Drainage contractors need to inspect large sewers without sending people in. They need a wheeled inspection crawler with a camera mast, driven from the surface through its cable, that carries the camera on the pipe's centre line and can look at every joint all the way round. It works whole shifts in grit and standing water. It is lowered into the chamber on a hook. If it dies in the pipe, its cable has to drag it home.

It plugs onto a reel already in service. That cable is 8.9 mm thick with three 1.5 mm² cores, two signal pairs and a screen. It delivers 110 V DC at the crawler and breaks at 4.45 kN.

The maker is a small precision machine shop that will build 150 a year. It has no money for moulds, dies or casting patterns. Its deburring tumbler takes nothing longer than 300 mm, and nobody is free to file edges by hand.

| Need | Target or limit |
|---|---|
| Pipe bore | up to 1,300 mm; from 400 mm on smaller wheels |
| Camera on the centre line | in pipes of 800 to 1,300 mm |
| Mast, lowest to highest | 20 s at most |
| View | endless turning round the pipe's axis; at least 120° to each side of straight ahead |
| Extra load at the camera | 1.5 kg |
| Pull, continuous, at inspection speed | at least 250 N |
| Return speed, light pull | at least 20 m/min |
| Debris passing under the body | 75 mm high |
| Length, width, height, mast down | 1,200 × 500 × 450 mm at most |
| Mass | 60 kg at most |
| Sealing | IP68 at 4 m of water |
| Works cost | 14,000 euros at most |

# The design

**What the pipe asks of the wheels**

I start with the debris. With the axles through the middle of a hull 120 mm deep over its lids, 75 mm of clearance needs wheels of at least 270 mm. I take bought 300 × 88 mm block-tread tyres, which leave 90 mm. Tracks would grip well, but they trap grit and need tensioners. Four wheels with a wheelbase of 380 mm and a track of 348 mm can steer by skidding.

I aim for 50 kg, or 490 N. At a friction of 0.6, scrubbing the tyres sideways takes 0.6 × 490 × 0.19 = 56 N m. That is 161 N a side over the track, or 24 N m of wheel torque. The 250 N pull asks 125 × 0.15 = 19 N m a side. So each side needs about 20 N m continuously and rather more for the seconds of a turn. I set the drives at 22 N m, with 45 N m peak.

A motor for each wheel would be simple, but it doubles the motors, gearheads and drivers. The cost limit decides for one 100 W brushless gearmotor a side, geared to both wheels. The motor is 126 mm long and the hull's bay is 114 mm wide, so it cannot lie across. It lies lengthwise, and a bevel pair turns the drive outward. The left drive is the right one turned half round, so both use the same parts.

One ratio will not do. Geared for 23 m/min, the motors at their continuous setting would pull only about 130 N. I put a two-speed box behind each motor, with gears of 20 to 30 and 30 to 20 teeth and a sliding dog sleeve. Total reductions are 367 and 163 to 1. One small motor shifts both boxes through preloaded springs, so each sleeve drops in when its dogs line up. If both stick, the crank needs 2 × 29 N × 11.5 mm = 0.67 N m, against 0.5 rated and 1 peak.

Along each flank runs a train of module 2 gears. With one idler toward each axle, the idlers would be about 138 mm across, and the gear room is 80 mm high. Two idlers of 70 mm fit, so a side has seven gears. A chain would need a tensioner in a sealed room.

At the driver's limit of 57 N m a side, the gearhead gives 12.7 of its 15 N m, losses in the gears included. With all of that on one wheel, the pinion's bearings take about 2.9 and 2.1 kN, against static ratings of 3.25 and 2.25 kN. An outer idler then takes 2 × 57 / 0.036 = 3.2 kN, and an inner one up to 3.3 kN. A 6001 is rated at only 2.4 kN, so the idlers run in 16004 bearings, which are as narrow and stand about 4 kN. Each 20 mm axle runs in two 6004 bearings. A 500 N bump at the wheel, 68 mm outside the outer bearing, bends it to 500 × 68 / 785 = 43 MPa.

**Getting the camera to the middle**

In a 1,300 mm pipe the tyres touch about 201 mm from the centre. The pipe's axis is then √(650² − 201²) + 4 = 622 mm above the tyres' lowest line. In an 800 mm pipe it is 350 mm.

A telescopic column needs sliding seals in the grit, and its guides would also carry the camera's overhang. An arm on a fixed foot is simpler. But on its way to the centre of a 1,300 mm pipe, a 566 mm arm swings its head 140 mm back toward the tyres, which then take up more of the camera's view. So the foot moves. A carriage draws it forward 259 mm while two struts from lugs at the front force the arms up from 7 to 70 degrees. The head then moves back only 32 mm to that centre and 109 mm to the top, where the camera's tilt axis is still about 160 mm ahead of the tyres. The camera's roll axis travels from 317 to 776 mm above the floor.

The bowed rear arm is the second link of a parallelogram and keeps the head level. The two links stay 28 to 34 mm apart, so they never near a dead centre.

The worst lifting load is at the bottom. Five kilograms at the tip and about 3 kg of arms make 36 N m about the foot. The struts act 70 mm from it, which asks about 510 N of the carriage. The 30 W gearmotor and Tr12×3 screw give 590 N. Two gas springs carry about half the weight there, but I do not count on them. The screw locks itself, so the mast needs no brake. When it is down, the struts rest on pads of the rails and spare the screw.

Even with all 5 kg at the camera's tilt axis, 417 mm ahead of the front axle, the tipping moment is 2.1 kg m against 8.6 kg m from the rest.

**A camera that never winds up its wires**

The camera rolls on a crossed roller bearing and tilts between two cheeks, with a slip ring on each axis. The drives give 0.45 and 0.3 N m. Half a kilogram 10 mm off the tilt axis asks 0.05 N m, which leaves 0.25 N m for the friction of the seals. Both drives slip on tolerance rings when the camera is knocked. Four lamps on the head are aimed by hand.

**Keeping water out and the cable on**

Hull, head and camera are filled with gas to 0.5 bar. Four metres of water is 0.39 bar, so a small leak goes outward. Each wheel has two lip seals back to back, behind a greased labyrinth.

The cable's braid is cast in resin inside a steel cone. The pull passes through the plug, a hinged knuckle and a bracket into the hull. The bracket's four M4 screws see 4,450 / (4 × 8.8) = 126 MPa. The wires pass through a hollow hinge pin.

A converter isolates the 110 V and makes 48 V. The greatest load is 336 W, which at 90 % efficiency draws 3.4 A. The mast's cable climbs beside a strut and runs along the underside of the rear arm, with a free loop at the head.

**What 150 a year allows**

Without patterns, the hull is milled from one block of 6061. Its 18 mm side walls hold the bearings, and all bores of a side are finished in one set-up. A welded box would need the same boring after it had distorted. The hull's lids, the two steel arms and the struts are laser cut, and the spur gears are hobbed. Side covers and cable fittings are stainless. Pieces too long for the tumbler have their exposed edges chamfered on the mill, or are brushed.

**Building and opening it**

A 4 mm deck splits the hull. Gears and covers go on first, then the finished gearboxes from below and the boards from above. The whole mast is built on the top lid and comes off with it when a board has to be changed. The wheels go on after the camera, each held by one screw.

**Check against the brief**

- Bore: 1,300 mm met. The smaller wheels for 400 mm are not designed yet, so that end is missed for now. A second set for the same hubs must be designed before release, small enough for the folded mast to clear the pipe's crown and set further in, since the present tyres measure 436 mm across. The axles alone measure 380 mm over the hub screws, so the play left in a real 400 mm pipe must be checked first.
- Centre line, 800 to 1,300 mm: met; 350 to 622 mm needed, 317 to 776 available.
- Mast: met, 259 / 17 = 15 s.
- View: met, endless roll and 135° each way.
- Extra 1.5 kg: met by calculation, 510 N at the bottom before the carriage's friction, against 590 rated and 900 peak, and the gas springs carry about half of it.
- Pull: met by the drives, which give 2 × 22 / 0.15 = 293 N, but not shown for the grip. The tyres need a friction of 0.51 for 250 N, so slimy pipes are to be tested. If they give less, the crawler needs ballast or other tyres.
- Return speed: met on the 300 mm tyres, 23 m/min; missed on the smaller wheels, since 20 m/min at 24.5 rpm takes a 260 mm wheel. Faster drives must be designed for them before release.
- Debris: met on the 300 mm tyres, 90 mm. Wheels under 270 mm leave less than 75 mm on a flat floor, so the room above a small pipe's invert must be worked out with them.
- Size: met, about 1,050 × 436 × 378 mm with the camera tilted to its longest.
- Mass: 50 kg estimated; to be weighed.
- IP68, the hook and the cable's 4.45 kN: to be tested.
- Whole shifts in grit and water: not shown. The closed hull's heating and the seals' wear must be tested over full shifts.
- Reel: the plug takes the 8.9 mm cable and its seven cores. Whether the reel can feed 3.4 A is still to be asked of the buyer.
- Cost: not costed. Two drive motors, laser-cut plates and the absence of tooling serve it, but bought parts and machine hours must be priced against the 14,000 euros before release.

Some weak spots stay open. There is no holding brake; the motors brake electrically, and so only with power. Whether the gearing alone holds a dead crawler on a slope must be worked out before release; if not, the drive motors need brakes. Neutral needs power, so a dead crawler is dragged in gear, at about 0.6 × 490 = 294 N if its wheels lock. Gears change only at rest. The model still has the 300 mm tyres and the present drives; it doesn't yet have the smaller wheels or the faster drives.

design.py (build123d, millimetres) builds the pieces and their assembly, and ends with product, the parts list, where each made piece names the folder of its shop programs. Its other words: bodies: what moves as one, the first standing still; joins: how the copies of a body hold; joints: a tree, each at 0 in the pose drawn; stops: copies that meet at the end of a range; loops: pins that close a linkage; couples: gears, screws, belts and cables; followers: pushed along until they touch; rolls: how it runs on the floor; order: each copy with the way it comes from, and how far; show: about six seconds of the product at work; along: threaded on before the wire is fixed; yearly: how many are made in a year; spec: the ratings, loads, sizes and flows of such a product; drives: what moves each axis; tools: tool points with their payload; harnesses: wires and cables with their ends, holds and runs, cut to length. Part 1 of 6:

FILE: design.py
"""Four-wheel crawler for pipes up to 1,300 mm (from 400 mm on smaller wheels), with two-speed drives, a lambda lift and a pan-and-tilt camera."""

from math import acos, atan, atan2, cos, degrees, hypot, pi, radians, sin, sqrt, tan

from build123d import *


# Running gear
TYRE_D, TYRE_W, TREAD_BLOCKS, TREAD_DEPTH = 300, 88, 48, 4
WHEELBASE, TRACK = 380, 348
AXLE_Y, WHEEL_X = WHEELBASE / 2, TRACK / 2
RIM_D, RIM_FLANGE_D, RIM_HALF_W, RIM_WALL, RIM_WEB = 152.4, 170, 33, 4, 5  # split rim with a 6 inch bead seat
BEAD_D = RIM_D - 0.8  # the tyre is stretched onto its rim
TYRE_VALVE_D = 11.5  # rim hole for a TR13 valve
HUB_D, HUB_START, HUB_SKIRT_X, RIM_SCREW_R, VALVE_Z = 40, 131.2, 123, 32, 20
AXLE_D, CUP_SCREW_R, CUP_SCREW_X, CUP_SPIGOT_D, CUP_NOSE_D = 20, 32, 105, 50, 50
AXLE_END = WHEEL_X + RIM_WEB + 0.1  # the hub screw tightens on the axle, and so spares the circlip behind the hub
AXLE_KEY_X, HUB_KEY_X = (78, 96), (142, 170)  # DIN 6885 A
INNER_BEARING_X, OUTER_BEARING_X, SEAL_SLEEVE_X, SEAL_RIB_X = 63, 100, 112, (120, 121)

# Hull: the origin of the chassis pieces is its centre
HULL_X, HULL_Y, HULL_Z = 75, 244, 55
END_T, LID_T = 10, 5
FACE_Y, LID_Z = HULL_Y + END_T, HULL_Z + LID_T
BAY_X, BAY_Y, BAY_R, DECK = 57, 228, 12, (12, 16)
COVER_X, GEAR_ROOM_X, GEAR_ROOM_R, COVER_SCREW_R, COVER_SEAL_R = 96, 89, 40, 49, 43.2
GROOVES = {2.5: (3.3, 1.9), 1.5: (2.2, 1.1), 1: (1.6, 0.75)}  # cord: width and depth of its groove
CLEARANCE = {2: 2.4, 2.5: 2.9, 3: 3.4, 4: 4.5, 5: 5.5, 6: 6.6, 8: 9}  # ISO 273 medium
PITCH = {2: 0.4, 2.5: 0.45, 3: 0.5, 4: 0.7, 5: 0.8, 6: 1, 8: 1.25, 10: 1.5}
PRESS, SEAT, PLAY = 0.03, 0.01, 0.05  # on a shaft's diameter: ground press fit, ground bearing seat m5, slip fit
SLIDING_JOURNAL, SLIDING_BORE = 0.01, 0.02  # play of a bearing ring that goes on by hand: shaft g6, bore G7
END_FLOAT, LEAD_IN = 0.2, 0.5
EDGE_BREAK, BREAK_RUN_OUT = 0.3, 7  # on pieces too long for the tumbler; the chamfer mill stops this far from a wall
LIP_LEAD_IN = (1.25, 2.5)  # DIN 3760: rise and length of the cone that leads a seal's lip onto its land
FILL_BAR, RELIEF_BAR = 0.5, 0.8  # hull, head and camera are filled with gas; the hull's relief valve opens at the second figure
EDGE_SCREW_X = 68

# Side gears
SIDE_MODULE, AXLE_TEETH, IDLER_TEETH, PINION_TEETH, SIDE_GEAR_X = 2, 36, 35, 17, (76, 86)
OUTER_IDLER_Y = AXLE_Y - SIDE_MODULE * (AXLE_TEETH + IDLER_TEETH) / 2
INNER_IDLER_Y = OUTER_IDLER_Y - SIDE_MODULE * IDLER_TEETH
DRIVE_Z = -sqrt((SIDE_MODULE * (IDLER_TEETH + PINION_TEETH) / 2) ** 2 - INNER_IDLER_Y**2)
AXLES = [(-AXLE_Y, 0), (AXLE_Y, 0)]
IDLERS = [(-OUTER_IDLER_Y, 0), (-INNER_IDLER_Y, 0), (INNER_IDLER_Y, 0), (OUTER_IDLER_Y, 0)]
PINION = (0, DRIVE_Z)
BACKLASH = 0.06  # modules, off each tooth
IDLER_SEAT_D, IDLER_BORE = 20, 42  # for a 16004: a jammed wheel loads it with up to 3.3 kN
PINION_BEARING_X, PINION_SEAT_D, PINION_LAND_D, PINION_BORE = (58, 68), 17, 22, 35
COVER_BEARING_X, COVER_SEAT_D, COVER_BEARING_D = (87, 94), 15, 28
COVER_BORE = COVER_BEARING_D + SLIDING_BORE  # the 6902 is the floating bearing: the cover slides over its outer ring

# Two-speed gearbox; the left one is the right one turned half round
BEVEL_MODULE, BEVEL_TEETH, BEVEL_FACE = 2, (16, 24), 10
BEVEL_HEX, BEVEL_PINION_Y, BEVEL_WHEEL_X = 10, (17, 28), (42, 55)  # the wheel's hexagon bears about 100 MPa at the peak of 21 N m
BEVEL_SEAT = BEVEL_HEX - 0.08  # across the shaft's flats: room for the scatter of the bought gear's bore
BOX_MODULE, SMALL_TEETH, LARGE_TEETH = 1.5, 20, 30
LAYSHAFT = (30, DRIVE_Z)
MOTOR_AXIS = (LAYSHAFT[0] - BOX_MODULE * (SMALL_TEETH + LARGE_TEETH) / 2, DRIVE_Z)
BEARING_PLATE_Y, MOTOR_PLATE_Y, PLATE_X, PLATE_BOTTOM = (28, 38), (86, 96), (-35, BAY_X - 0.1), -50
LOW_GEAR_Y, HIGH_GEAR_Y, DOG_D, DOG_H, DOG_ANGLE = (39, 49), (75, 85), 25, 3, 45
PLATE_SCREW_X, PLATE_DOWEL_X, POSTS, POST_SPIGOT_D = (-29, 38), (-18, 26), [(11, -41), (49, -42)], 8
SHIFT_ROD, CRANK_R, CRANK_SWING = (12, 6), 12, 17
SHIFT_THROW = CRANK_R * sin(radians(CRANK_SWING))
SLEEVE_Y = (LOW_GEAR_Y[1] + HIGH_GEAR_Y[0]) / 2 - SHIFT_THROW  # low gear is engaged
SHIFT_SPRING_L, SHIFT_SPRING_FREE, SHIFT_SPRING_D, SHIFT_SPRING_WIRE, CRANK_Z = 17, 24, 9, 0.9, (11.8, 15.7)
SPOOL_PIN_D, SPOOL_FLANGE, ROD_TAIL_D = 2, (1.55, 3.55), 5  # the flange's faces are measured from the spool pin
SHIFT_ROD_END, SPRING_SEAT_Y = (side * (SPOOL_FLANGE[1] + SHIFT_SPRING_L) - SHIFT_THROW for side in (-1, 1))
SHIFT_SENSOR_Y, SHIFT_SENSOR_EAR_T = (107, 134), 2.5
SHIFT_MOTOR_SCREWS = [(0, -21), (0, 21)]
DRIVE_MOTOR_D, DRIVE_MOTOR_L, GEARHEAD_L, DRIVE_MOTOR_Y = 42, 126, 70, 91  # its face is sunk into the motor plate
DRIVE_MOTOR_PCD, DRIVE_SHAFT_D, CLUSTER_PIN_Y, GEAR_BUSH_L = 35, 12, 70, 12.9

# Lift: the carriage draws the arms' foot along, the struts force the arms up
FOOT_Y, PIVOT_Z, LUG_Y, CARRIAGE_RECESS_Y = -82, 76, 222, -25
ARM_L, KNEE, STRUT_L = 566, (211, 10), 233
LIFT_BASE, KNEE_R = LUG_Y - FOOT_Y, hypot(*KNEE)
LINK_OFFSET = (-20, 27)  # from the arms' pivots to the rear arm's
LIFT_RANGE = (-134, 125)  # the arms rise from 7 to 70 degrees
ARM_T, ARM_FOOT_X, ARM_TOP_X, ARM_CRANK, ARM_BEND_R = 6, 37, 46, (70, 170), 9
ARM_BOW, ARM_END_R, ARM_MID_W = 30, 12, 30
FOOT_FLOAT = 0.5  # beside each arm's bush: room for the scatter of the bent cranks
STRUT_X, STRUT_T, STRUT_W = 34, 6, 30
LINK_X, LINK_BAR_X, LINK_H, LINK_BOW, SHEET_T = 33, 28, 14, 18, 1.5
LINK_R = ((ARM_L / 2) ** 2 + LINK_BOW**2) / (2 * LINK_BOW)
ARM_COVER_SCREW_X, ARM_COVER_SCREW_Y = 22, (14, 542)
BLOCK_X, PIN_D, BUSH_D, LINK_PIN_D = 27.5, 12, 14, 6
BRACE_AT, BRACE_SLOPE, BRACE_L, BRACE_T, BRACE_SCREW_Y = (506, 5), -9, 84, 8, 28
SPRING_X, SPRING_EYE_W, SPRING_PIN_Y, COLLAR_SCREW_X = 21, 6, 490, 12
FLANGE_T = 1  # of the pivot bushes
LUG_X = STRUT_X + STRUT_T + FLANGE_T + END_FLOAT
SPRING_GAP_X = [SPRING_X + side * (SPRING_EYE_W / 2 + END_FLOAT) for side in (-1, 1)]
SCREW_Z, SCREW_LEAD = 78, 3  # Tr12x3
LIFT_MODULE, LIFT_MOTOR_TEETH, SCREW_TEETH, LIFT_GEAR_Y = 1.5, 32, 24, (176, 186)
LIFT_MOTOR_Z = SCREW_Z - LIFT_MODULE * (LIFT_MOTOR_TEETH + SCREW_TEETH) / 2
LIFT_BRACKET_Y, LIFT_MOTOR_L, LIFT_MOTOR_PCD = (158, 166), 92, 28
TOWER_X, TOWER_Y, TOWER_TOP, VALVE_Y = 31, (155, 222), 113, 211
TOWER_BEARING_Y, TOWER_BEARING_W, TOWER_BORE = (165, 198), 7, 22
TOWER_CAP_Y, RELIEF_VALVE = (215, 219), (14, 96)
TOWER_CLIP_D, TOWER_CLIP_W = 23, 1.1  # DIN 472 grooves
TOWER_CLIP_Y = (TOWER_BEARING_Y[0] - 7 - TOWER_CLIP_W, TOWER_CAP_Y[1])
SCREW_END_D, SCREW_SLEEVE_L, LOCK_NUT_H = 8, 12.5, 6  # the screw's ends are turned to under its root of 8.5
LOCK_NUT_Y = TOWER_BEARING_Y[1] + TOWER_BEARING_W
RAIL_X, RAIL_END, RAIL_TOP, LEDGE_X, LEDGE_Z, SHOE_X = 45, 107, 79, 61, 74, (44, 56)
SHOE_PINS, SHOE_Y = [(-19, -9), (40, -9)], (-26.5, 47.5)
SHOE_HEADROOM = 0.2  # under the rail's ledge: the acetal bulges over its pins, and swells in warm water
BAIL_D, BAIL_X, BAIL_Y, BAIL_SEAT_X = 12, 82, 15, 73
BAIL_Z, BAIL_BOSS_Y = LEDGE_Z + BAIL_D / 2, (BAIL_Y - 12, BAIL_Y + 12)
BAIL_EYE_L, BAIL_LEG, BAIL_TAPER, BAIL_KINK, BAIL_KINK_R = 18, 130, 105, 8, 60

# Tether hinge
HINGE_Y, HINGE_Z, EAR_X, EAR_R, BRACKET_T, KNUCKLE_L = -276, -25, (16, 33), 18, 5, 26
BRACKET_H, EAR_BLEND, KNUCKLE_CHAMFER, TETHER_D = 53, 8, 6, 8.9
TETHER_WAY, SWIVEL_D, SWIVEL_SCREW_X, CABLE_SEAL_Z = (26, HINGE_Z), 13, 12.5, (76, 82)
PLUG_NOSE_D, SOCKET_SPIGOT_D, TETHER_INSERT_D, PLUG_KEY_R, PLUG_KEY_Z, PLUG_SEAL_Z = 20, 24, 16, 8.9, 28.5, 35
SOCKET_SEAT_Z, PLUG_BORE, CHAMBER_D, CHAMBER_Z, ANCHOR_Z, ANCHOR_D = 16, 9.5, 15, (24.5, 38), (38, 54), (13.8, 9)
INSERT_KEY_W, INSERT_KEY_H, INSERT_KEY_L = 3, 1, 3  # the rib that clocks each contact insert in its shell
WINDOW_X, WINDOW_Z, BEZEL_T = 16.5, 38, 2.5

# Head: its origin is the arms' top pivot
HOUSING_Y, SOCKET_PLATE_T, SOCKET_Y, CAMERA_Z, HOUSING_WALL = (68, 106), 4, 118, 18, 9
HOUSING_SIDE = [(24, -50), (37, -28), (49, 2), (41, 14), (41, 60), (30, 70)]
HOUSING_TOP = HOUSING_SIDE[-1][1]
POD_Y, POD_NECK, POD_D, UPPER_POD_Z = 91, 35, 44, 34
POD_PIVOT_D, POD_STOP, POD_SWING, WAVE_WASHER_H = 10, (9, 0), 30, 0.8
POD_LEAD_IN = 1.5  # length of the 30 degree cone that leads each pivot's O-ring in from inside the housing
HEAD_ROOM_Y, HEAD_ROOM_Z, HEAD_FLOOR_X, HEAD_LID_T = (14, 60), (-2, 52), 19, 5
HEAD_GLAND, HEAD_GLAND_ANGLE = (-18, 9.5), 207

# Camera: its origin is the middle of the socket's face
STEM_D, STEM_NOSE_D, STEM_STEP_Y, STEM_SEAL_Y, LOCK_Y, CAMERA_INSERT_D = 30, 26, -9.5, -16, -4.5, 14
CAMERA_W, CAMERA_R, CAMERA_BACK_Y, CAMERA_ROOM_Y, CAMERA_FRONT_Y, CAMERA_WEB_X, CAMERA_WEB_Y = 76, 18, (4, 21), 93, 96, 27, 67
ROLL_SLEEVE_D, ROLL_SLEEVE_Y, ROLL_SEAL_D = 25, (3, 13), 35
ZOOM_W, ZOOM_H, ZOOM_L, LENS_D, ZOOM_SOCKET_Y = 32, 41.5, 58.5, 26, -22
CAMERA_WINDOW_D, PORT_D, PORT_LENS_D, PORT_UNIT_L = 30, 8, 10, 16
TILT_HEAD_R, TILT_HEAD_X, TILT_HEAD_Z, TILT_ROOM_X, TILT_LID_Y = 47, 23, 36, (-19, ZOOM_W / 2), (24, 30)  # the wires pass left of the block
TILT_Y = CAMERA_FRONT_Y + 1 + TILT_HEAD_R
CHEEK_X, CHEEK_Y, CHEEK_Z, CHEEK_SCREW_R = (23.5, 32, 36), 64, 23, 19
TRUNNION_D, TRUNNION_SEAL_D, SPIGOT_SEAL_X, TILT_CLUTCH_X = 10, 12, 20.5, (32, 35)
TILT_WASHER_T, TILT_FLOAT = 1.5, 0.15  # the head's thrust washers, and the play beside each
TILT_WASHER_X = CHEEK_X[0] - TILT_FLOAT - TILT_WASHER_T
TRUNNION_LAND_D, TILT_WASHER_BORE = TRUNNION_SEAL_D - 0.03, 15
WIPER_D, WIPER_X, TILT_SEAL_D, TILT_SEAL_X, TILT_BUSH_D, TILT_BUSH_X = 16, 23.7, 17, 26.7, 20, 29
SLIDE_RING_D, SLIDE_RING_W = 14.1, 2.2  # the seal's PTFE ring runs on the trunnion; an O-ring stands still behind it and presses it on
TILT_RING_D, TILT_RING_X = 6.5, (20.5, 31, 32)  # slip ring: its case, and the end of its rotor
TILT_RANGE, TILT_STOP_R, TILT_STOP_DEPTH, TILT_STOP_SEAT_X = 135, 30, 3, 27.5
TILT_MODULE, TILT_TEETH, TILT_GEAR_X, TILT_HUB_X = 0.5, (48, 40, 40, 32), (32.5, 35.5), (32.1, 35.9)  # wheel, two idlers, pinion
TILT_WHEEL_X = (TILT_CLUTCH_X[0], CHEEK_X[2] - END_FLOAT)  # the wheel's hub has more room than the washers, so that these take the thrust
TILT_PIN_D, TILT_IDLER_BORE = 4, 4.03
TILT_GEARS = [(TILT_Y - TILT_MODULE * (sum(TILT_TEETH[:k]) + sum(TILT_TEETH[1 : k + 1])) / 2, 0) for k in range(4)]
ROLL_MODULE, SUN_TEETH, ROLL_TEETH, ROLL_GEAR_Y, ROLL_CLUTCH_Y, ROLL_PLATE_Y, ROLL_MOTOR_L = 0.5, 60, 20, (22.5, 27.5), (21.6, 26.6), 34, 58
ROLL_RING_Y = 12
ROLL_MOTOR = (0, -ROLL_MODULE * (SUN_TEETH + ROLL_TEETH) / 2)

# Boards: width, length and mounting holes
BOARD_T, STANDOFF_H = 1.6, 5
STRIP_BOARD = (30, 96, [(-11, -43), (11, -43), (-11, 43), (11, 43)])
POWER_BOARD = (23, 96, [(-7.5, -44), (7.5, -44), (-7.5, 44), (7.5, 44)])
CONTROL_BOARD = (108, 78, [(-49, -22), (49, -22), (-49, 34), (49, 34)])
LAMP_BOARD = (44, 50, [(-17, 20), (17, -20)])
CAMERA_BOARD = (54, 39, [(-21, -2), (21, -2)])

CUT, KEEP = Mode.SUBTRACT, Mode.INTERSECT
PLANES = {"X": Plane.YZ, "Y": Plane.XZ, "Z": Plane.XY}
WAYS = {"X": Vector(1, 0, 0), "Y": Vector(0, 1, 0), "Z": Vector(0, 0, 1)}


# ---------------------------------------------------------------- patterns and places


def polar(r, angle, centre=(0, 0)):
    return centre[0] + r * cos(radians(angle)), centre[1] + r * sin(radians(angle))


def heading(p, q):
    return degrees(atan2(q[1] - p[1], q[0] - p[0]))


def circle_of(r, count, start=0, centre=(0, 0)):
    return [polar(r, start + 360 * k / count, centre) for k in range(count)]


def both(size):
    return -size, size


def grid(us, vs):
    return [(u, v) for u in us for v in vs]


def middle(span):
    return (span[0] + span[1]) / 2


def on(way, level, spot=(0, 0), spin=0):
    """A place whose z points along way ("+X", "-Y", ...), at that level of the axis and at spot across it."""
    plane, axis = PLANES[way[1]], WAYS[way[1]]
    origin = plane.from_local_coords(spot) + axis * level
    return Plane(origin, plane.x_dir, axis if way[0] == "+" else -axis).location * Rot(0, 0, spin)


def each(frames, way, level, spots=((0, 0),)):
    """The places on(way, level, spot) for all spots, in each of the frames."""
    return [frame * on(way, level, spot) for frame in frames for spot in spots]


def on_link(x, y, lift=0):
    """A place on the rear arm's bowed centre line, with z square to it."""
    lean = degrees(atan2(ARM_L / 2 - y, sqrt(LINK_R**2 - (ARM_L / 2 - y) ** 2)))
    return Pos(x, ARM_L / 2, LINK_BOW - LINK_R) * Rot(lean, 0, 0) * Pos(0, 0, LINK_R + lift)


# Screw patterns
COVER_SCREWS = grid([AXLE_Y * k / 3 for k in range(-3, 4)], both(COVER_SCREW_R))
COVER_SCREWS += [polar(COVER_SCREW_R, out + a, axle) for axle, out in zip(AXLES, (180, 0)) for a in both(30)]
CUP_SCREWS, JACKING_HOLES = circle_of(CUP_SCREW_R, 4, 45), [(side * AXLE_Y / 2, side * COVER_SCREW_R) for side in both(1)]
RIM_SCREWS = circle_of(RIM_SCREW_R, 5)
LID_END_SCREW_Y = both(238)
BOTTOM_LID_SCREWS = grid(both(EDGE_SCREW_X), [63 * k - 220.5 for k in range(8)]) + grid(both(34), LID_END_SCREW_Y)
TOP_LID_SCREWS = grid(both(EDGE_SCREW_X), [133]) + grid(both(26), LID_END_SCREW_Y)
RAIL_SCREW_Y, LUG_SCREW_Y = (-205, -150, -95, -30, 45, 98), (166, 202)
RAIL_KEEPER_Y, LUG_KEEPER_Y = (-226, 75), (184, 232)  # they keep the lift on the top lid while this is off
KEEPER_SCREWS = grid(both(EDGE_SCREW_X), RAIL_KEEPER_Y) + grid(both(EDGE_SCREW_X), LUG_KEEPER_Y)
REAR_TOP_SCREWS, REAR_SLOT_X, REAR_SLOT_Z = grid(both(46), [42]), 48, (-39, -20)
REAR_SCREWS = REAR_TOP_SCREWS + grid(both(REAR_SLOT_X), REAR_SLOT_Z)
NOSE_SCREWS = grid(both(52), both(42))
WINDOWS, BEZEL_SCREWS = grid(both(WINDOW_X), [WINDOW_Z]), grid([0], (WINDOW_Z - 9, WINDOW_Z + 9))
FLOOR_LAMPS, SONDE = grid(both(36), [-22]), (0, 36)
BRACKET_SCREWS = grid(both(28), (HINGE_Z - 22, HINGE_Z + 22))
EAR_CAP_SCREWS = [(HINGE_Y - 14.5, HINGE_Z), (HINGE_Y + 9, HINGE_Z - 14), (HINGE_Y + 9, HINGE_Z + 14)]
PLATE_SCREWS = grid(PLATE_SCREW_X, (middle(BEARING_PLATE_Y), middle(MOTOR_PLATE_Y)))
PLATE_DOWELS = list(zip(PLATE_DOWEL_X, (middle(BEARING_PLATE_Y), middle(MOTOR_PLATE_Y))))
DRIVE_MOTOR_SCREWS = circle_of(DRIVE_MOTOR_PCD / 2, 4, 45, MOTOR_AXIS)
SHIFT_SENSOR_SCREWS = [(SHIFT_ROD[0] + x, SHIFT_SENSOR_Y[0] + 4) for x in both(9)]
LIFT_MOTOR_SCREWS = circle_of(LIFT_MOTOR_PCD / 2, 4, 45, (0, LIFT_MOTOR_Z))
LIFT_BRACKET_SCREWS = grid(both(20), [middle(LIFT_BRACKET_Y)])
TOWER_SCREWS = grid(both(19), (166, 209))
CROSSBAR_SCREWS = grid(both(63), [66])
LID_GLAND = (-22, 144)
HOUSING_SCREWS = grid(both(15), (-6.5, 56))
SOCKET_SCREWS = grid(both(20), [-46.5]) + grid(both(44.5), [1.5]) + grid(both(27), [66.5])
HEAD_LID_SCREWS = grid((HEAD_ROOM_Y[0] - 3, HEAD_ROOM_Y[1] + 3), [HEAD_ROOM_Z[1] + 3]) + grid((15, HEAD_ROOM_Y[1] + 3), [-7.5])
HEAD_CAP_SCREWS, SENSOR = grid(both(20), [middle(HOUSING_Y)]), (0, middle(HOUSING_Y))
CAMERA_SCREWS, ROLL_PLATE_SCREWS = grid(both(29.5), both(29.5)), grid(both(21), [-12]) + [(0, 23)]
ROLL_MOTOR_SCREWS = grid(both(11), [ROLL_MOTOR[1]])
CHEEK_SCREWS = [polar(CHEEK_SCREW_R, out + a, centre) for centre, out in ((TILT_GEARS[0], 0), (TILT_GEARS[-1], 180)) for a in both(45)]
CHEEK_SCREWS += grid((TILT_Y - 15, TILT_Y - 45), both(CHEEK_SCREW_R))
TILT_MOTOR_EARS, TILT_STOP, TILT_LID_SCREWS = grid([0], both(9)), (TILT_Y - TILT_STOP_R, 0), grid(both(19), both(32))
CAMERA_LEDS, LASERS, CAMERA_KEY = grid(both(6.5), [26]), grid(both(6.5), [-26]), (0, -19)
DRIVER_AT, POWER_AT, LIFT_DRIVER_AT, CONTROL_AT, CONVERTER_AT = (41, 157), (45, -157), (-41, 97), (0, -66), (3.7, -156)
SADDLE_SCREWS, SADDLE_TIE_Y, SADDLE_H = [(41, -2), (41, 62), (0, -194), (-38, 178)], 8, 5
CONVERTER_SCREWS, EARTH_SCREW, RESISTOR_SCREW = grid(both(48.3 / 2), both(50.8 / 2)), (16, -196), (12, -116)
BOARD_POSTS = [(x + u, y + v) for x, y in (DRIVER_AT, (-DRIVER_AT[0], -DRIVER_AT[1]), LIFT_DRIVER_AT) for u, v in STRIP_BOARD[2]]
BOARD_POSTS += [(x + u, y + v) for (x, y), board in ((POWER_AT, POWER_BOARD), (CONTROL_AT, CONTROL_BOARD)) for u, v in board[2]]
LAMP_BOARD_AT, CAMERA_BOARD_Z = (middle(HEAD_ROOM_Y), middle(HEAD_ROOM_Z)), 8
LAMP_POSTS = [(LAMP_BOARD_AT[0] + u, LAMP_BOARD_AT[1] - v) for u, v in LAMP_BOARD[2]]
CAMERA_POSTS = [(u, CAMERA_BOARD_Z - v) for u, v in CAMERA_BOARD[2]]


# ---------------------------------------------------------------- sketches


def rect(us, vs, r=0):
    with BuildSketch() as sketch:
        with Locations((middle(us), middle(vs))):
            Rectangle(abs(us[1] - us[0]), abs(vs[1] - vs[0]))
        if r:
            fillet(sketch.vertices(), r)
    return sketch.sketch


def discs(d, spots=((0, 0),)):
    with BuildSketch() as sketch:
        with Locations(*spots):
            Circle(d / 2)
    return sketch.sketch


def slot(p, q, width):
    with BuildSketch() as sketch:
        with Locations(((p[0] + q[0]) / 2, (p[1] + q[1]) / 2)):
            SlotCenterToCenter(hypot(q[0] - p[0], q[1] - p[1]), width, rotation=heading(p, q))
    return sketch.sketch


def outline(corners):
    """A polygon; a corner's third number is its radius."""
    face = Face(Wire.make_polygon([corner[:2] for corner in corners]))
    for u, v, *radius in corners:
        if radius:
            face = face.fillet_2d(radius[0], [face.vertices().sort_by_distance((u, v, 0))[0]])
    return face if face.normal_at().Z > 0 else -face


def symmetric(side):
    """An outline from its right half."""
    return outline([*side, *[(-u, *rest) for u, *rest in reversed(side)]])


def hexagon(across_flats):
    return outline(circle_of(across_flats / sqrt(3), 6))


def insert_key(d, side, centre=0, play=0):
    """The rib of a contact insert of diameter d, or its keyway; side says whether it lies above or below the centre."""
    tip = d / 2 + INSERT_KEY_H - INSERT_KEY_W / 2
    return slot((0, centre + side * (tip - 2)), (0, centre + side * tip), INSERT_KEY_W - play)


def grown(shape, amount):
    with BuildSketch() as sketch:
        add(shape)
        offset(amount=amount)
    return sketch.sketch


def flank(module, teeth, r):
    """Half the angle, in degrees, that a 20 degree involute tooth covers at radius r."""
    pitch_r, pressure = module * teeth / 2, radians(20)
    roll = acos(min(pitch_r * cos(pressure) / r, 1))
    return degrees((pi / 2 - BACKLASH) / teeth + tan(pressure) - pressure - tan(roll) + roll)


def gear_outline(module, teeth):
    tip, root = module * (teeth / 2 + 1), module * (teeth / 2 - 1.25)
    start = max(module * teeth / 2 * cos(radians(20)), root)
    foot, edges = flank(module, teeth, start), []
    for k in range(teeth):
        at = 360 * k / teeth
        for side in both(1):
            edges.append(Edge.make_three_point_arc(*[polar(r, at + side * flank(module, teeth, r)) for r in (start, (start + tip) / 2, tip)]))
            if start > root:
                edges.append(Edge.make_line(polar(root, at + side * foot), polar(start, at + side * foot)))
        edges.append(Edge.make_three_point_arc(*[polar(tip, at + side * flank(module, teeth, tip)) for side in (-1, 0, 1)]))
        edges.append(Edge.make_line(polar(root, at + foot), polar(root, at + 360 / teeth - foot)))
    return Face(Wire(edges))


# ---------------------------------------------------------------- features, used inside BuildPart


def pad(axis, span, sketch, mode=Mode.ADD):
    """Extrudes a sketch over a span of the axis. The sketch lies in y, z for X; in x, z for Y; in x, y for Z."""
    place = Pos(WAYS[axis] * min(span)) * PLANES[axis].location
    extrude(sketch.moved(place), abs(span[1] - span[0]), dir=WAYS[axis], mode=mode)


def pocket(axis, span, sketch):
    pad(axis, span, sketch, CUT)


def holes(axis, span, d, spots=((0, 0),)):
    pocket(axis, span, discs(d, spots))


def seats(axis, span, d, spots=((0, 0),), edge=LEAD_IN, angle=45):
    """Bores with a lead-in at the span's first end: 45 degrees for bearings and pins, 30 for rubber."""
    holes(axis, span, d, spots)
    with Locations(*[on(("+" if span[0] > span[1] else "-") + axis, span[0], spot) for spot in spots]):
        Cone(d / 2, d / 2 + edge, edge / tan(radians(angle)), align=(Align.CENTER, Align.CENTER, Align.MAX), mode=CUT)


def countersunk(axis, span, thread, spots):
    """Clearance holes for ISO 10642 screws whose heads lie at the span's first end."""
    with Locations(*[on(("+" if span[0] > span[1] else "-") + axis, span[0], spot) for spot in spots]):
        Cylinder(CLEARANCE[thread] / 2, abs(span[1] - span[0]), align=(Align.CENTER, Align.CENTER, Align.MAX), mode=CUT)
        Cone(thread / 2, 1.14 * thread, 0.64 * thread, align=(Align.CENTER, Align.CENTER, Align.MAX), mode=CUT)


def seal_groove(way, level, line, cord):
    """A groove for an O-ring along the edge of the sketch line, in a face that looks along way."""
    width, depth = GROOVES[cord]
    with BuildSketch() as band:
        add(grown(line, width / 2))
        add(grown(line, -width / 2), mode=CUT)
    pocket(way[1], (level, level - depth if way[0] == "+" else level + depth), band.sketch)


def spun(corners, mode=Mode.ADD):
    """Revolves an outline of (radius, z) about Z."""
    revolve(outline(corners).moved(Plane.XZ.location).faces(), Axis.Z, mode=mode)


def turned(start, steps, bore=0, edge=0.4):
    """A stepped round body along Z from start; each step is (diameter, where it ends). Its ends have lead-in chamfers."""
    corners, z = [], start
    for d, end in steps:
        corners += [(d / 2, z), (d / 2, end)]
        z = end
    inside = [(bore / 2, z), (bore / 2, start)]
    if edge:
        first, last = steps[0][0] / 2, steps[-1][0] / 2
        corners = [(first - edge, start), (first, start + edge), *corners[1:-1], (last, z - edge), (last - edge, z)]
        if bore:
            inside = [(bore / 2 + edge, z), (bore / 2, z - edge), (bore / 2, start + edge), (bore / 2 + edge, start)]
    spun(corners + inside)


def bored(d, span, edge=0.4):
    """A through bore along Z with a lead-in at each end."""
    (start, end), r = span, d / 2
    spun([(0, start), (r + edge, start), (r, start + edge), (r, end - edge), (r + edge, end), (0, end)], CUT)


def ring_groove(d, span):
    spun([(d / 2, span[0]), (d, span[0]), (d, span[1]), (d / 2, span[1])], CUT)


def centre_hole(z):
    """For the tailstock."""
    spun([(0, z - 2), (2, z), (0, z)], CUT)


KEYS = {16: (5, 3, 2.3), 20: (6, 3.5, 2.8)}  # DIN 6885, shaft: key, depth in the shaft, depth in the hub
# DIN 471, shaft: groove, thickness, width, lug, gap, plier hole
CIRCLIPS = {10: (9.6, 1, 1.8, 3.3, 3, 1.5), 12: (11.5, 1, 1.8, 3.3, 3.3, 1.7), 20: (19, 1.2, 2.6, 4, 3.6, 2)}


def keyseat(d, span):
    width, depth, _ = KEYS[d]
    pocket("X", (d / 2 - depth, d), slot((0, span[0] + width / 2), (0, span[1] - width / 2), width))


def keyway(d, span, play=0):
    width, _, depth = KEYS[d]
    pocket("Z", span, rect((0, d / 2 + depth), both((width + play) / 2)))


def hexagon_end(span):
    """A bevel gear's seat, with a round end for its circlip."""
    pad("Z", span, hexagon(BEVEL_SEAT))
    spun([(0, span[0] - 2.5), (BEVEL_SEAT / 2 - 0.4, span[0] - 2.5), (BEVEL_SEAT / 2, span[0] - 2.1), (BEVEL_SEAT / 2, span[0]), (0, span[0])])
    ring_groove(CIRCLIPS[BEVEL_HEX][0], (span[0] - 1.1, span[0]))


def toothed(module, teeth, span):
    pad("Z", span, gear_outline(module, teeth))


def rim_of(part, axis, end):
    """The outer edges of the part's first (0) or last (-1) face along the axis."""
    return part.faces().filter_by(axis).sort_by(axis)[end].outer_wire().edges()


def broken_edges(axis, span, corners):
    """Chamfers the square edges that run along the axis through these corners, over a span."""
    for corner in corners:
        pocket(axis, span, outline(circle_of(EDGE_BREAK, 4, centre=corner)))


# The lines that the static seals follow
LID_SEAL = rect(both(BAY_X + 3.5), both(BAY_Y + 3.5), BAY_R + 3.5)
COVER_SEAL = slot(*AXLES, 2 * COVER_SEAL_R)
TOWER_SEAL = rect(both(TOWER_X - 3.5), (TOWER_Y[0] + 3.5, TOWER_Y[1] - 3.5), 5)
EAR_SEAL = slot((HINGE_Y, HINGE_Z), (HINGE_Y + 9, HINGE_Z), 19)
HEAD_LID_SEAL = grown(rect(HEAD_ROOM_Y, HEAD_ROOM_Z, 7), 2.2)
HOUSING_OUTLINE = symmetric([(x, z, 5.5 if (x, z) == HOUSING_SIDE[3] else 3) for x, z in HOUSING_SIDE])
HOUSING_ROOM = symmetric([(19, -41, 5.5), (28.9, -24, 5.5), (39.3, 2, 5.5), (32, 11.3, 5.5), (32, 61, 5.5)])
HOUSING_SEAL = grown(HOUSING_ROOM, 2)
CAMERA_ROOM = rect(both(32), both(32), 20)
CAMERA_SEAL = grown(CAMERA_ROOM, 1.7)
CHEEK_ROOM = slot(TILT_GEARS[-1], TILT_GEARS[0], 27)
CHEEK_SEAL = grown(CHEEK_ROOM, 2)
TILT_ROOM = rect(TILT_ROOM_X, both(30.5), 10)
TILT_SEAL = grown(TILT_ROOM, 1.8)


# ---------------------------------------------------------------- hull


def make_hull():
    with BuildPart() as hull:
        Box(2 * HULL_X, 2 * HULL_Y, 2 * HULL_Z)
        bay = rect(both(BAY_X), both(BAY_Y), BAY_R)
        pocket("Z", (-HULL_Z, DECK[0]), bay)  # the drives go in from below
        pocket("Z", (DECK[1], HULL_Z), bay)  # the boards from above
        seal_groove("+Z", HULL_Z, LID_SEAL, 2.5)
        seal_groove("-Z", -HULL_Z, LID_SEAL, 2.5)
        for side, way in ((1, "+X"), (-1, "-X")):
            wall = side * HULL_X
            pocket("Z", DECK, rect(both(44), (side * 207, side * 226), 6))  # cable way
            countersunk("Z", DECK[::-1], 5, [(side * x, side * y) for x, y in PLATE_SCREWS])
            holes("Z", DECK, 5, [(side * x, side * y) for x, y in PLATE_DOWELS])
            holes("Z", DECK, 3, [(side * x, side * y) for x, y in SHIFT_SENSOR_SCREWS])
            seats("X", (wall, side * INNER_BEARING_X), 42, AXLES)
            holes("X", (wall, side * (INNER_BEARING_X - 2)), 34, AXLES)
            seats("X", (wall, wall - side * 11), PIN_D, IDLERS)
            holes("X", (wall, wall - side * 11), 5, COVER_SCREWS)
            seats("X", (wall, side * PINION_BEARING_X[0]), PINION_BORE, [PINION], angle=30)  # the bearing, and outside it the lip seal
            holes("X", (wall, side * BAY_X), PINION_BORE - 4, [PINION])
        holes("Z", DECK, 32)  # shift crank
        pocket("Z", DECK, rect(both(20), (LIFT_GEAR_Y[0] - 3, LIFT_GEAR_Y[1] + 3), 6))
        countersunk("Z", DECK, 4, LIFT_BRACKET_SCREWS)
        holes("Z", DECK, 3, BOARD_POSTS + SHIFT_MOTOR_SCREWS + SADDLE_SCREWS + [RESISTOR_SCREW])
        holes("Z", DECK, 3, [(CONVERTER_AT[0] + x, CONVERTER_AT[1] + y) for x, y in CONVERTER_SCREWS])
        holes("Z", DECK, 4, [EARTH_SCREW])  # its seat is masked when the hull is anodised
        holes("Z", (-HULL_Z, 10 - HULL_Z), 4, BOTTOM_LID_SCREWS)
        holes("Z", (HULL_Z, HULL_Z - 10), 4, TOP_LID_SCREWS)
        holes("Z", (HULL_Z, HULL_Z - 17), 6, grid(both(EDGE_SCREW_X), RAIL_SCREW_Y + LUG_SCREW_Y))
        for end, ports, screws in ((-1, [*WINDOWS, TETHER_WAY], REAR_SCREWS), (1, [*FLOOR_LAMPS, SONDE], NOSE_SCREWS)):
            holes("Y", (end * HULL_Y, end * BAY_Y), 17, ports)
            holes("Y", (end * HULL_Y, end * (HULL_Y - 12)), 5, screws)
        holes("Y", (-HULL_Y, 13 - HULL_Y), 4, BRACKET_SCREWS)
    return hull.part


def make_side_cover():
    with BuildPart() as cover:
        pad("X", (HULL_X, COVER_X), slot(*AXLES, 2 * HULL_Z))
        chamfer(rim_of(cover, Axis.X, -1), 1)
        pocket("X", (HULL_X, GEAR_ROOM_X), slot(*AXLES, 2 * GEAR_ROOM_R))
        pad("X", (COVER_BEARING_X[0], GEAR_ROOM_X), symmetric([(28, -GEAR_ROOM_R - 1), (28, -GEAR_ROOM_R), (18, -GEAR_ROOM_R, 9.5), (18, DRIVE_Z + 18, 17.5)]))
        seal_groove("-X", HULL_X, COVER_SEAL, 2.5)
        seats("X", (GEAR_ROOM_X, GEAR_ROOM_X + 4), PIN_D, IDLERS)  # the idler pins dowel the cover
        seats("X", (COVER_BEARING_X[0], COVER_BEARING_X[1] + END_FLOAT), COVER_BORE, [PINION])
        holes("X", (GEAR_ROOM_X, COVER_BEARING_X[1] + 0.5), COVER_BEARING_D - 4, [PINION])
        holes("X", (GEAR_ROOM_X, COVER_X), CUP_SPIGOT_D, AXLES)
        for axle in AXLES:
            holes("X", (GEAR_ROOM_X, COVER_X), 5, [(axle[0] + y, z) for y, z in CUP_SCREWS])
            seal_groove("+X", COVER_X, discs(77.5, [axle]), 1.5)
        holes("X", (HULL_X, COVER_X), CLEARANCE[5], COVER_SCREWS)
        holes("X", (HULL_X, COVER_X), 5, JACKING_HOLES)  # two of its screws push it off here
        holes("X", (COVER_X - 8.5, COVER_X), 9, COVER_SCREWS + JACKING_HOLES)
    return cover.part


def make_bottom_lid():
    with BuildPart() as lid:
        pad("Z", (-LID_Z, -HULL_Z), rect(both(HULL_X), both(HULL_Y), 6))
        chamfer(rim_of(lid, Axis.Z, 0), EDGE_BREAK)
        countersunk("Z", (-LID_Z, -HULL_Z), 4, BOTTOM_LID_SCREWS)
    return lid.part


def make_top_lid():
    with BuildPart() as lid:
        pad("Z", (HULL_Z, LID_Z), rect(both(HULL_X), both(HULL_Y), 1))
        chamfer(rim_of(lid, Axis.Z, -1), EDGE_BREAK)
        countersunk("Z", (LID_Z, HULL_Z), 4, TOP_LID_SCREWS)
        holes("Z", (HULL_Z, LID_Z), CLEARANCE[6], grid(both(EDGE_SCREW_X), RAIL_SCREW_Y + LUG_SCREW_Y))
        countersunk("Z", (HULL_Z, LID_Z), 4, TOWER_SCREWS + KEEPER_SCREWS)
        pocket("Z", (HULL_Z, LID_Z), rect(both(21), (LIFT_GEAR_Y[0] - 2, LIFT_GEAR_Y[1] + 2), 3))
        holes("Z", (HULL_Z, LID_Z), 8, [LID_GLAND])
    return lid.part


def make_rear_plate():
    face, back = -FACE_Y, -HULL_Y
    with BuildPart() as plate:
        pad("Y", (face, back), rect(both(HULL_X), (3 - HULL_Z, HULL_Z), 2))
        chamfer(rim_of(plate, Axis.Y, 0), 1)
        pocket("Y", (face, face + 3), rect(both(33), (WINDOW_Z - 15, WINDOW_Z + 15), 12))
        holes("Y", (face, face + 7.1), 23, WINDOWS)  # glass and O-ring
        holes("Y", (face, back), 16, WINDOWS)
        holes("Y", (back - 1.1, back), 23, [*WINDOWS, TETHER_WAY])  # O-ring seats
        holes("Y", (face, back), 2.5, BEZEL_SCREWS)
        holes("Y", (face, face + 6), 9, REAR_TOP_SCREWS)
        for x in both(REAR_SLOT_X):
            pocket("Y", (face, face + 6), slot((x, REAR_SLOT_Z[0]), (x, REAR_SLOT_Z[1]), 13))
        holes("Y", (face, back), CLEARANCE[5], REAR_SCREWS)
        holes("Y", (face, back), CLEARANCE[4], BRACKET_SCREWS)
        holes("Y", (face, back), 7, [TETHER_WAY])
        holes("Y", (face, face + 1.1), 11, [TETHER_WAY])
        holes("Y", (face, face + 5), 4, [(-67, 4)])
        holes("Y", (face, face + 3), 3, grid([-71], (-5, 18)))
    return plate.part


def make_window_bezel():
    span = (3 - BEZEL_T - FACE_Y, 3 - FACE_Y)
    with BuildPart() as bezel:
        pad("Y", span, rect(both(31), (WINDOW_Z - 13.5, WINDOW_Z + 13.5), 12))
        holes("Y", span, 19, WINDOWS)
        holes("Y", span, CLEARANCE[2.5], BEZEL_SCREWS)
    return bezel.part


def make_nose_plate():
    with BuildPart() as plate:
        pad("Y", (HULL_Y, FACE_Y), rect(both(HULL_X), both(HULL_Z), 5))
        chamfer(rim_of(plate, Axis.Y, -1), 3)
        holes("Y", (HULL_Y, FACE_Y), 16, [*FLOOR_LAMPS, SONDE])
        holes("Y", (HULL_Y, HULL_Y + 1.1), 23, [*FLOOR_LAMPS, SONDE])  # O-ring seats
        holes("Y", (FACE_Y, FACE_Y - 1.1), 20, [*FLOOR_LAMPS, SONDE])
        holes("Y", (HULL_Y, FACE_Y), CLEARANCE[5], NOSE_SCREWS)
        holes("Y", (FACE_Y - 6, FACE_Y), 9, NOSE_SCREWS)
    return plate.part


# ---------------------------------------------------------------- tether hinge and plug


def make_tether_bracket():
    back, flange, top = HINGE_Y - EAR_R, -FACE_Y - BRACKET_T, HINGE_Z + EAR_R
    ear = outline([(-FACE_Y, HINGE_Z - EAR_R), (-FACE_Y, top + 2 * EAR_BLEND), (flange - 2, top + 2 * EAR_BLEND), (flange - 2, top, EAR_BLEND),
                   (back, top, 14), (back, HINGE_Z - EAR_R, 6)])
    plan = rect(both(EAR_X[1]), (HINGE_Z - BRACKET_H / 2, HINGE_Z + BRACKET_H / 2), 4)
    with BuildPart() as bracket:
        for side in both(1):
            pad("X", (side * EAR_X[0], side * EAR_X[1]), ear)
        pad("Y", (back, -FACE_Y), plan, KEEP)
        pad("Y", (flange, -FACE_Y), plan)
        pocket("X", (22, EAR_X[1]), grown(EAR_SEAL, -2))  # the wires turn forward in the right ear
        for mouth in (22, -EAR_X[1]):
            seats("X", (mouth, 0), SWIVEL_D, [(HINGE_Y, HINGE_Z)], 0.4, 30)
        seal_groove("+X", EAR_X[1], EAR_SEAL, 1)
        holes("X", (EAR_X[1], EAR_X[1] - 5), 2, EAR_CAP_SCREWS)
        holes("Y", (HINGE_Y + 9, -FACE_Y), 7, [TETHER_WAY])
        holes("Y", (flange, -FACE_Y), CLEARANCE[4], BRACKET_SCREWS)
        holes("Y", (back, flange), 7.5, BRACKET_SCREWS)
    return bracket.part


def make_ear_cap():
    span = (EAR_X[1] + 2, EAR_X[1])
    with BuildPart() as cap:
        pad("X", span, rect((HINGE_Y - EAR_R, -FACE_Y), (HINGE_Z - EAR_R, HINGE_Z + EAR_R), 14))
        countersunk("X", span, 2, EAR_CAP_SCREWS)
    return cap.part


def make_knuckle():
    half, heel = EAR_X[0] - 0.2, -HINGE_Y - FACE_Y - BRACKET_T  # its heel holds the plug level
    with BuildPart() as knuckle:
        pad("X", both(half), outline([(-KNUCKLE_L, -16), (heel, -16, 2), (heel, 16, 16), (-KNUCKLE_L, 16)]))
        for u, v in grid(both(1), both(1)):
            pocket("Y", (-KNUCKLE_L, -8), outline([(u * half, v * 16), (u * (half - KNUCKLE_CHAMFER), v * 16), (u * half, v * (16 - KNUCKLE_CHAMFER))]))
        holes("Y", (-KNUCKLE_L, -SOCKET_SEAT_Z), SOCKET_SPIGOT_D)
        holes("Y", (-SOCKET_SEAT_Z, -8), TETHER_INSERT_D)
        pocket("Y", (-SOCKET_SEAT_Z, INSERT_KEY_L - SOCKET_SEAT_Z), insert_key(TETHER_INSERT_D, -1))
        holes("Y", (-8, 7), 11)
        for side in both(1):
            seats("X", (side * half, side * 7), PIN_D, edge=0.3)
        holes("X", (0, 7), 9)  # wider than the pin's bore, so that the wires touch only its flared mouth
        holes("Z", (-16, 0), 3, grid(both(SWIVEL_SCREW_X), [0]))
    return knuckle.part


def make_swivel_pin():
    """Its pressed end passes freely through the ear in which its journal runs."""
    with BuildPart() as pin:
        turned(7, [(PIN_D + PRESS, EAR_X[0] - 0.2), (SWIVEL_D - PLAY, 22)])
        bored(7, (7, 22), 1)
        ring_groove(SWIVEL_D - 1.6, (18.3, 19.8))
    return pin.part

def make_tether_socket():
    """Welded into the knuckle; the plug's barrel screws onto its M28 x 1.5 thread. z runs rearward from the hinge."""
    with BuildPart() as socket:
        turned(SOCKET_SEAT_Z, [(SOCKET_SPIGOT_D - PLAY, KNUCKLE_L), (25.5, KNUCKLE_L + 5), (28, 41)])
        bored(PLUG_NOSE_D, (SOCKET_SEAT_Z, 41), 0.7)
        holes("Y", (0, 14), 3, [(0, PLUG_KEY_Z)])  # the key takes the plug's nose 2.5 mm before the thread can start
    return socket.part


def make_plug_body():
    """It slides up the tether over the finished anchor cone, liner and insert; the tail screws on and squeezes the cable seal."""
    with BuildPart() as body:
        turned(16.5, [(PLUG_NOSE_D - PLAY, 41), (24, 44), (18 - PLAY, 56), (13.5, 59), (16, 68), (12.8, CABLE_SEAL_Z[0])], bore=PLUG_BORE)
        holes("Z", (16.5, CHAMBER_Z[0]), TETHER_INSERT_D)
        holes("Z", (CHAMBER_Z[0], ANCHOR_Z[1]), CHAMBER_D)  # its floor takes the tether's pull
        pocket("Z", (16.5, 16.5 + INSERT_KEY_L), insert_key(TETHER_INSERT_D, -1))
        ring_groove(PLUG_NOSE_D - 2.3, (PLUG_SEAL_Z - 1, PLUG_SEAL_Z + 1))
        pocket("Y", (PLUG_KEY_R - 0.1, PLUG_NOSE_D), slot((0, 10), (0, PLUG_KEY_Z + 0.5), 3.1))  # keyway
    return body.part


def make_plug_liner():
    """Insulates the solder joints and spaces the anchor cone from them. The resin goes in by one of its two ports, and the air out by the other."""
    with BuildPart() as liner:
        turned(CHAMBER_Z[0], [(CHAMBER_D - PLAY, CHAMBER_Z[1])], bore=13, edge=0.2)
        holes("X", both(CHAMBER_D), 4, [(0, CHAMBER_Z[1] - 3.5)])
    return liner.part


def make_anchor_cone():
    """The tether's aramid braid is folded back into it and cast, outside the plug. Its narrow end closes on the jacket and keeps the resin in."""
    (wide, narrow), outside = ANCHOR_Z, (CHAMBER_D - PLAY) / 2
    with BuildPart() as cone:
        spun([(ANCHOR_D[0] / 2, wide), (outside, wide), (outside, narrow - LEAD_IN), (outside - LEAD_IN, narrow), (ANCHOR_D[1] / 2, narrow)])
    return cone.part


def make_tether_anchor():
    """Resin cast round the tether's spread aramid braid. A pull wedges it into the anchor cone, with 52 MPa at 4.45 kN."""
    with BuildPart() as anchor:
        spun([(TETHER_D / 2, ANCHOR_Z[0]), (ANCHOR_D[0] / 2, ANCHOR_Z[0]), (ANCHOR_D[1] / 2, ANCHOR_Z[1]), (TETHER_D / 2, ANCHOR_Z[1])])
    return anchor.part


BARREL_HOLES = (40, 160, 280)


def make_plug_barrel():
    with BuildPart() as barrel:
        spun([(14, 30), (16.5, 30), (17, 30.5), (17, 48), (15, 50), (15, 53), (14, 54), (9.1, 54), (9.1, 44), (14.5, 44), (14.5, 41), (14, 41)])
        ring_groove(33, (41.5, 42.5))
        for side in both(1):
            pocket("Y", (side * 16, side * 18), rect(both(10), (32, 40)))  # spanner flats
        with Locations(*[Rot(0, 0, angle) * on("+X", 17, (0, 45.8)) for angle in BARREL_HOLES]):
            Cylinder(1.5, 5, mode=CUT)  # for a hook spanner
    return barrel.part


def make_plug_tail():
    """Its mouth is flared, so that the tether meets no edge."""
    with BuildPart() as tail:
        spun([(9.1, 54.5), (13, 54.5), (13.5, 55), (13.5, 69), (8, 100), (8, 102), (7.5, 102), (7.5, 115), (8, 115), (8, 119), (6.5, 121),
              (5.8, 121), (4.5, 119.7, 3), (4.5, CABLE_SEAL_Z[1]), (6.5, CABLE_SEAL_Z[1]), (6.5, 75), (8, 75), (8, 56), (9.1, 56)])
        for side in both(1):
            pocket("Y", (side * 11, side * 14), slot((0, 61), (0, 90), 5))  # grip flutes
    return tail.part


# ---------------------------------------------------------------- wheels and side gears


def make_axle():
    with BuildPart() as axle:
        turned(INNER_BEARING_X, [(AXLE_D + SEAT, 97), (25, OUTER_BEARING_X), (AXLE_D + SEAT, SEAL_SLEEVE_X), (AXLE_D - PLAY, AXLE_END)])
        ring_groove(CIRCLIPS[AXLE_D][0], (HUB_START - 1.3, HUB_START))
        keyseat(AXLE_D, AXLE_KEY_X)
        keyseat(AXLE_D, HUB_KEY_X)
        holes("Z", (AXLE_END - 22, AXLE_END), 8)
    return axle.part


def make_bearing_cup():
    """Its two lip seals stand back to back on a rib: the inner one keeps the fill gas in, the outer one the water out."""
    seat_end, spigot, nose = SEAL_SLEEVE_X + END_FLOAT, (CUP_SPIGOT_D - PLAY) / 2, CUP_NOSE_D / 2
    rib = [(17.5, SEAL_RIB_X[1]), (15.5, SEAL_RIB_X[1]), (15.5, SEAL_RIB_X[0]), (17.5, SEAL_RIB_X[0])]
    with BuildPart() as cup:
        spun([(21.5, 90), (spigot - 0.5, 90), (spigot, 90.5), (spigot, COVER_X), (44, COVER_X), (44, 100), (36, 110), (nose, 113), (nose, 128.5),
              (nose - 0.5, 129), (18, 129), (17.5, 128.2), *rib, (17.5, seat_end + 0.8), (18, seat_end), (21, seat_end), (21, 90.5)])
        holes("Z", (COVER_X, CUP_SCREW_X), CLEARANCE[5], CUP_SCREWS)
        holes("Z", (CUP_SCREW_X, HUB_SKIRT_X), 10.5, CUP_SCREWS)
    return cup.part


def make_wheel_hub():
    seat, end = WHEEL_X - RIM_WEB, WHEEL_X + RIM_WEB
    with BuildPart() as hub:
        turned(HUB_SKIRT_X, [(CUP_NOSE_D + 6, seat - 11), (80, seat), (HUB_D - PLAY, end)])
        holes("Z", (HUB_SKIRT_X, HUB_START), CUP_NOSE_D + 1)  # a grease-packed labyrinth over the cup keeps sand from the seals
        bored(AXLE_D, (HUB_START, end))
        keyway(AXLE_D, (HUB_START, end))
        holes("Z", (seat - 11, seat), 6, RIM_SCREWS)
    return hub.part


def rim_dish():
    """What both halves of the split rim have. z = 0 is the face on which they meet."""
    seat, edge = RIM_D / 2, RIM_HALF_W + RIM_WALL
    spun([(HUB_D / 2, 0), (seat - 1, 0), (seat, 1), (seat, RIM_HALF_W), (RIM_FLANGE_D / 2, RIM_HALF_W, 1.5), (RIM_FLANGE_D / 2, edge, 1.5),
          (seat - RIM_WALL, edge, 4), (seat - RIM_WALL, RIM_WEB, 6), (HUB_D / 2, RIM_WEB)])
    holes("Z", (0, RIM_WEB), CLEARANCE[6], RIM_SCREWS)


def make_rim_half():
    """The outer half, through which the tube's valve stands."""
    with BuildPart() as rim:
        rim_dish()
        holes("X", (RIM_D / 2 - 2 * RIM_WALL, RIM_D / 2), TYRE_VALVE_D, [(0, VALVE_Z)])
    return rim.part


def make_inner_rim_half():
    """Its seat is unbroken, since the inner tube bears on it."""
    with BuildPart() as rim:
        rim_dish()
    return rim.part


def make_axle_gear():
    with BuildPart() as gear:
        turned(HULL_X, [(28, SIDE_GEAR_X[1]), (34, 97)])
        toothed(SIDE_MODULE, AXLE_TEETH, SIDE_GEAR_X)
        bored(AXLE_D, (HULL_X, 97))
        keyway(AXLE_D, (HULL_X, 97))
    return gear.part


def make_idler_gear():
    with BuildPart() as gear:
        toothed(SIDE_MODULE, IDLER_TEETH, SIDE_GEAR_X)
        holes("Z", SIDE_GEAR_X, IDLER_BORE - 4)
        seats("Z", (SIDE_GEAR_X[1], SIDE_GEAR_X[1] - 8), IDLER_BORE - SEAT)  # N7 for a 16004, whose outer ring turns
    return gear.part


def make_idler_pin():
    end = SIDE_GEAR_X[1]
    with BuildPart() as pin:
        turned(HULL_X - 10, [(PIN_D + PRESS, HULL_X), (IDLER_SEAT_D + 4, end - 8), (IDLER_SEAT_D + SEAT, end),
                             (IDLER_SEAT_D - PLAY, GEAR_ROOM_X - END_FLOAT), (PIN_D - PLAY, GEAR_ROOM_X + 3.5)])
        ring_groove(CIRCLIPS[IDLER_SEAT_D][0], (end, end + 1.3))
    return pin.part


def make_pinion_shaft():
    """Its main bearing stands right behind the bevel wheel. The seal runs between this and the teeth, on a hardened land."""
    shoulder, land, (rise, cone) = PINION_BEARING_X[1], PINION_LAND_D / 2, LIP_LEAD_IN
    with BuildPart() as shaft:
        turned(BEVEL_WHEEL_X[1], [(PINION_SEAT_D + SEAT, SIDE_GEAR_X[1]), (18.5, COVER_BEARING_X[0]), (COVER_SEAT_D + SEAT, COVER_BEARING_X[1])])
        spun([(0, shoulder), (land - rise, shoulder), (land, shoulder + cone), (land, SIDE_GEAR_X[0]), (0, SIDE_GEAR_X[0])])
        toothed(SIDE_MODULE, PINION_TEETH, SIDE_GEAR_X)
        hexagon_end(BEVEL_WHEEL_X)
    return shaft.part


# ---------------------------------------------------------------- two-speed gearbox


def gearbox_plate(span, outer, dowel):
    """What both plates have; outer is the face that looks away from the gears. Pushed against the bay's wall, they bring their dowel holes under the deck's."""
    inner = sum(span) - outer
    pad("Y", span, rect(PLATE_X, (PLATE_BOTTOM, DECK[0]), 2))
    holes("Y", span, 24, [LAYSHAFT])
    seats("Y", (outer, outer + (8 if inner > outer else -8)), 28, [LAYSHAFT])
    holes("Y", span, 8, [SHIFT_ROD])
    holes("Y", span, POST_SPIGOT_D, POSTS)
    countersunk("Y", (outer, inner), 5, POSTS)
    holes("Z", (DECK[0], DECK[0] - 11.5), 5, grid(PLATE_SCREW_X, [middle(span)]))
    seats("Z", (DECK[0], DECK[0] - 9), 5, [dowel], 0.3)
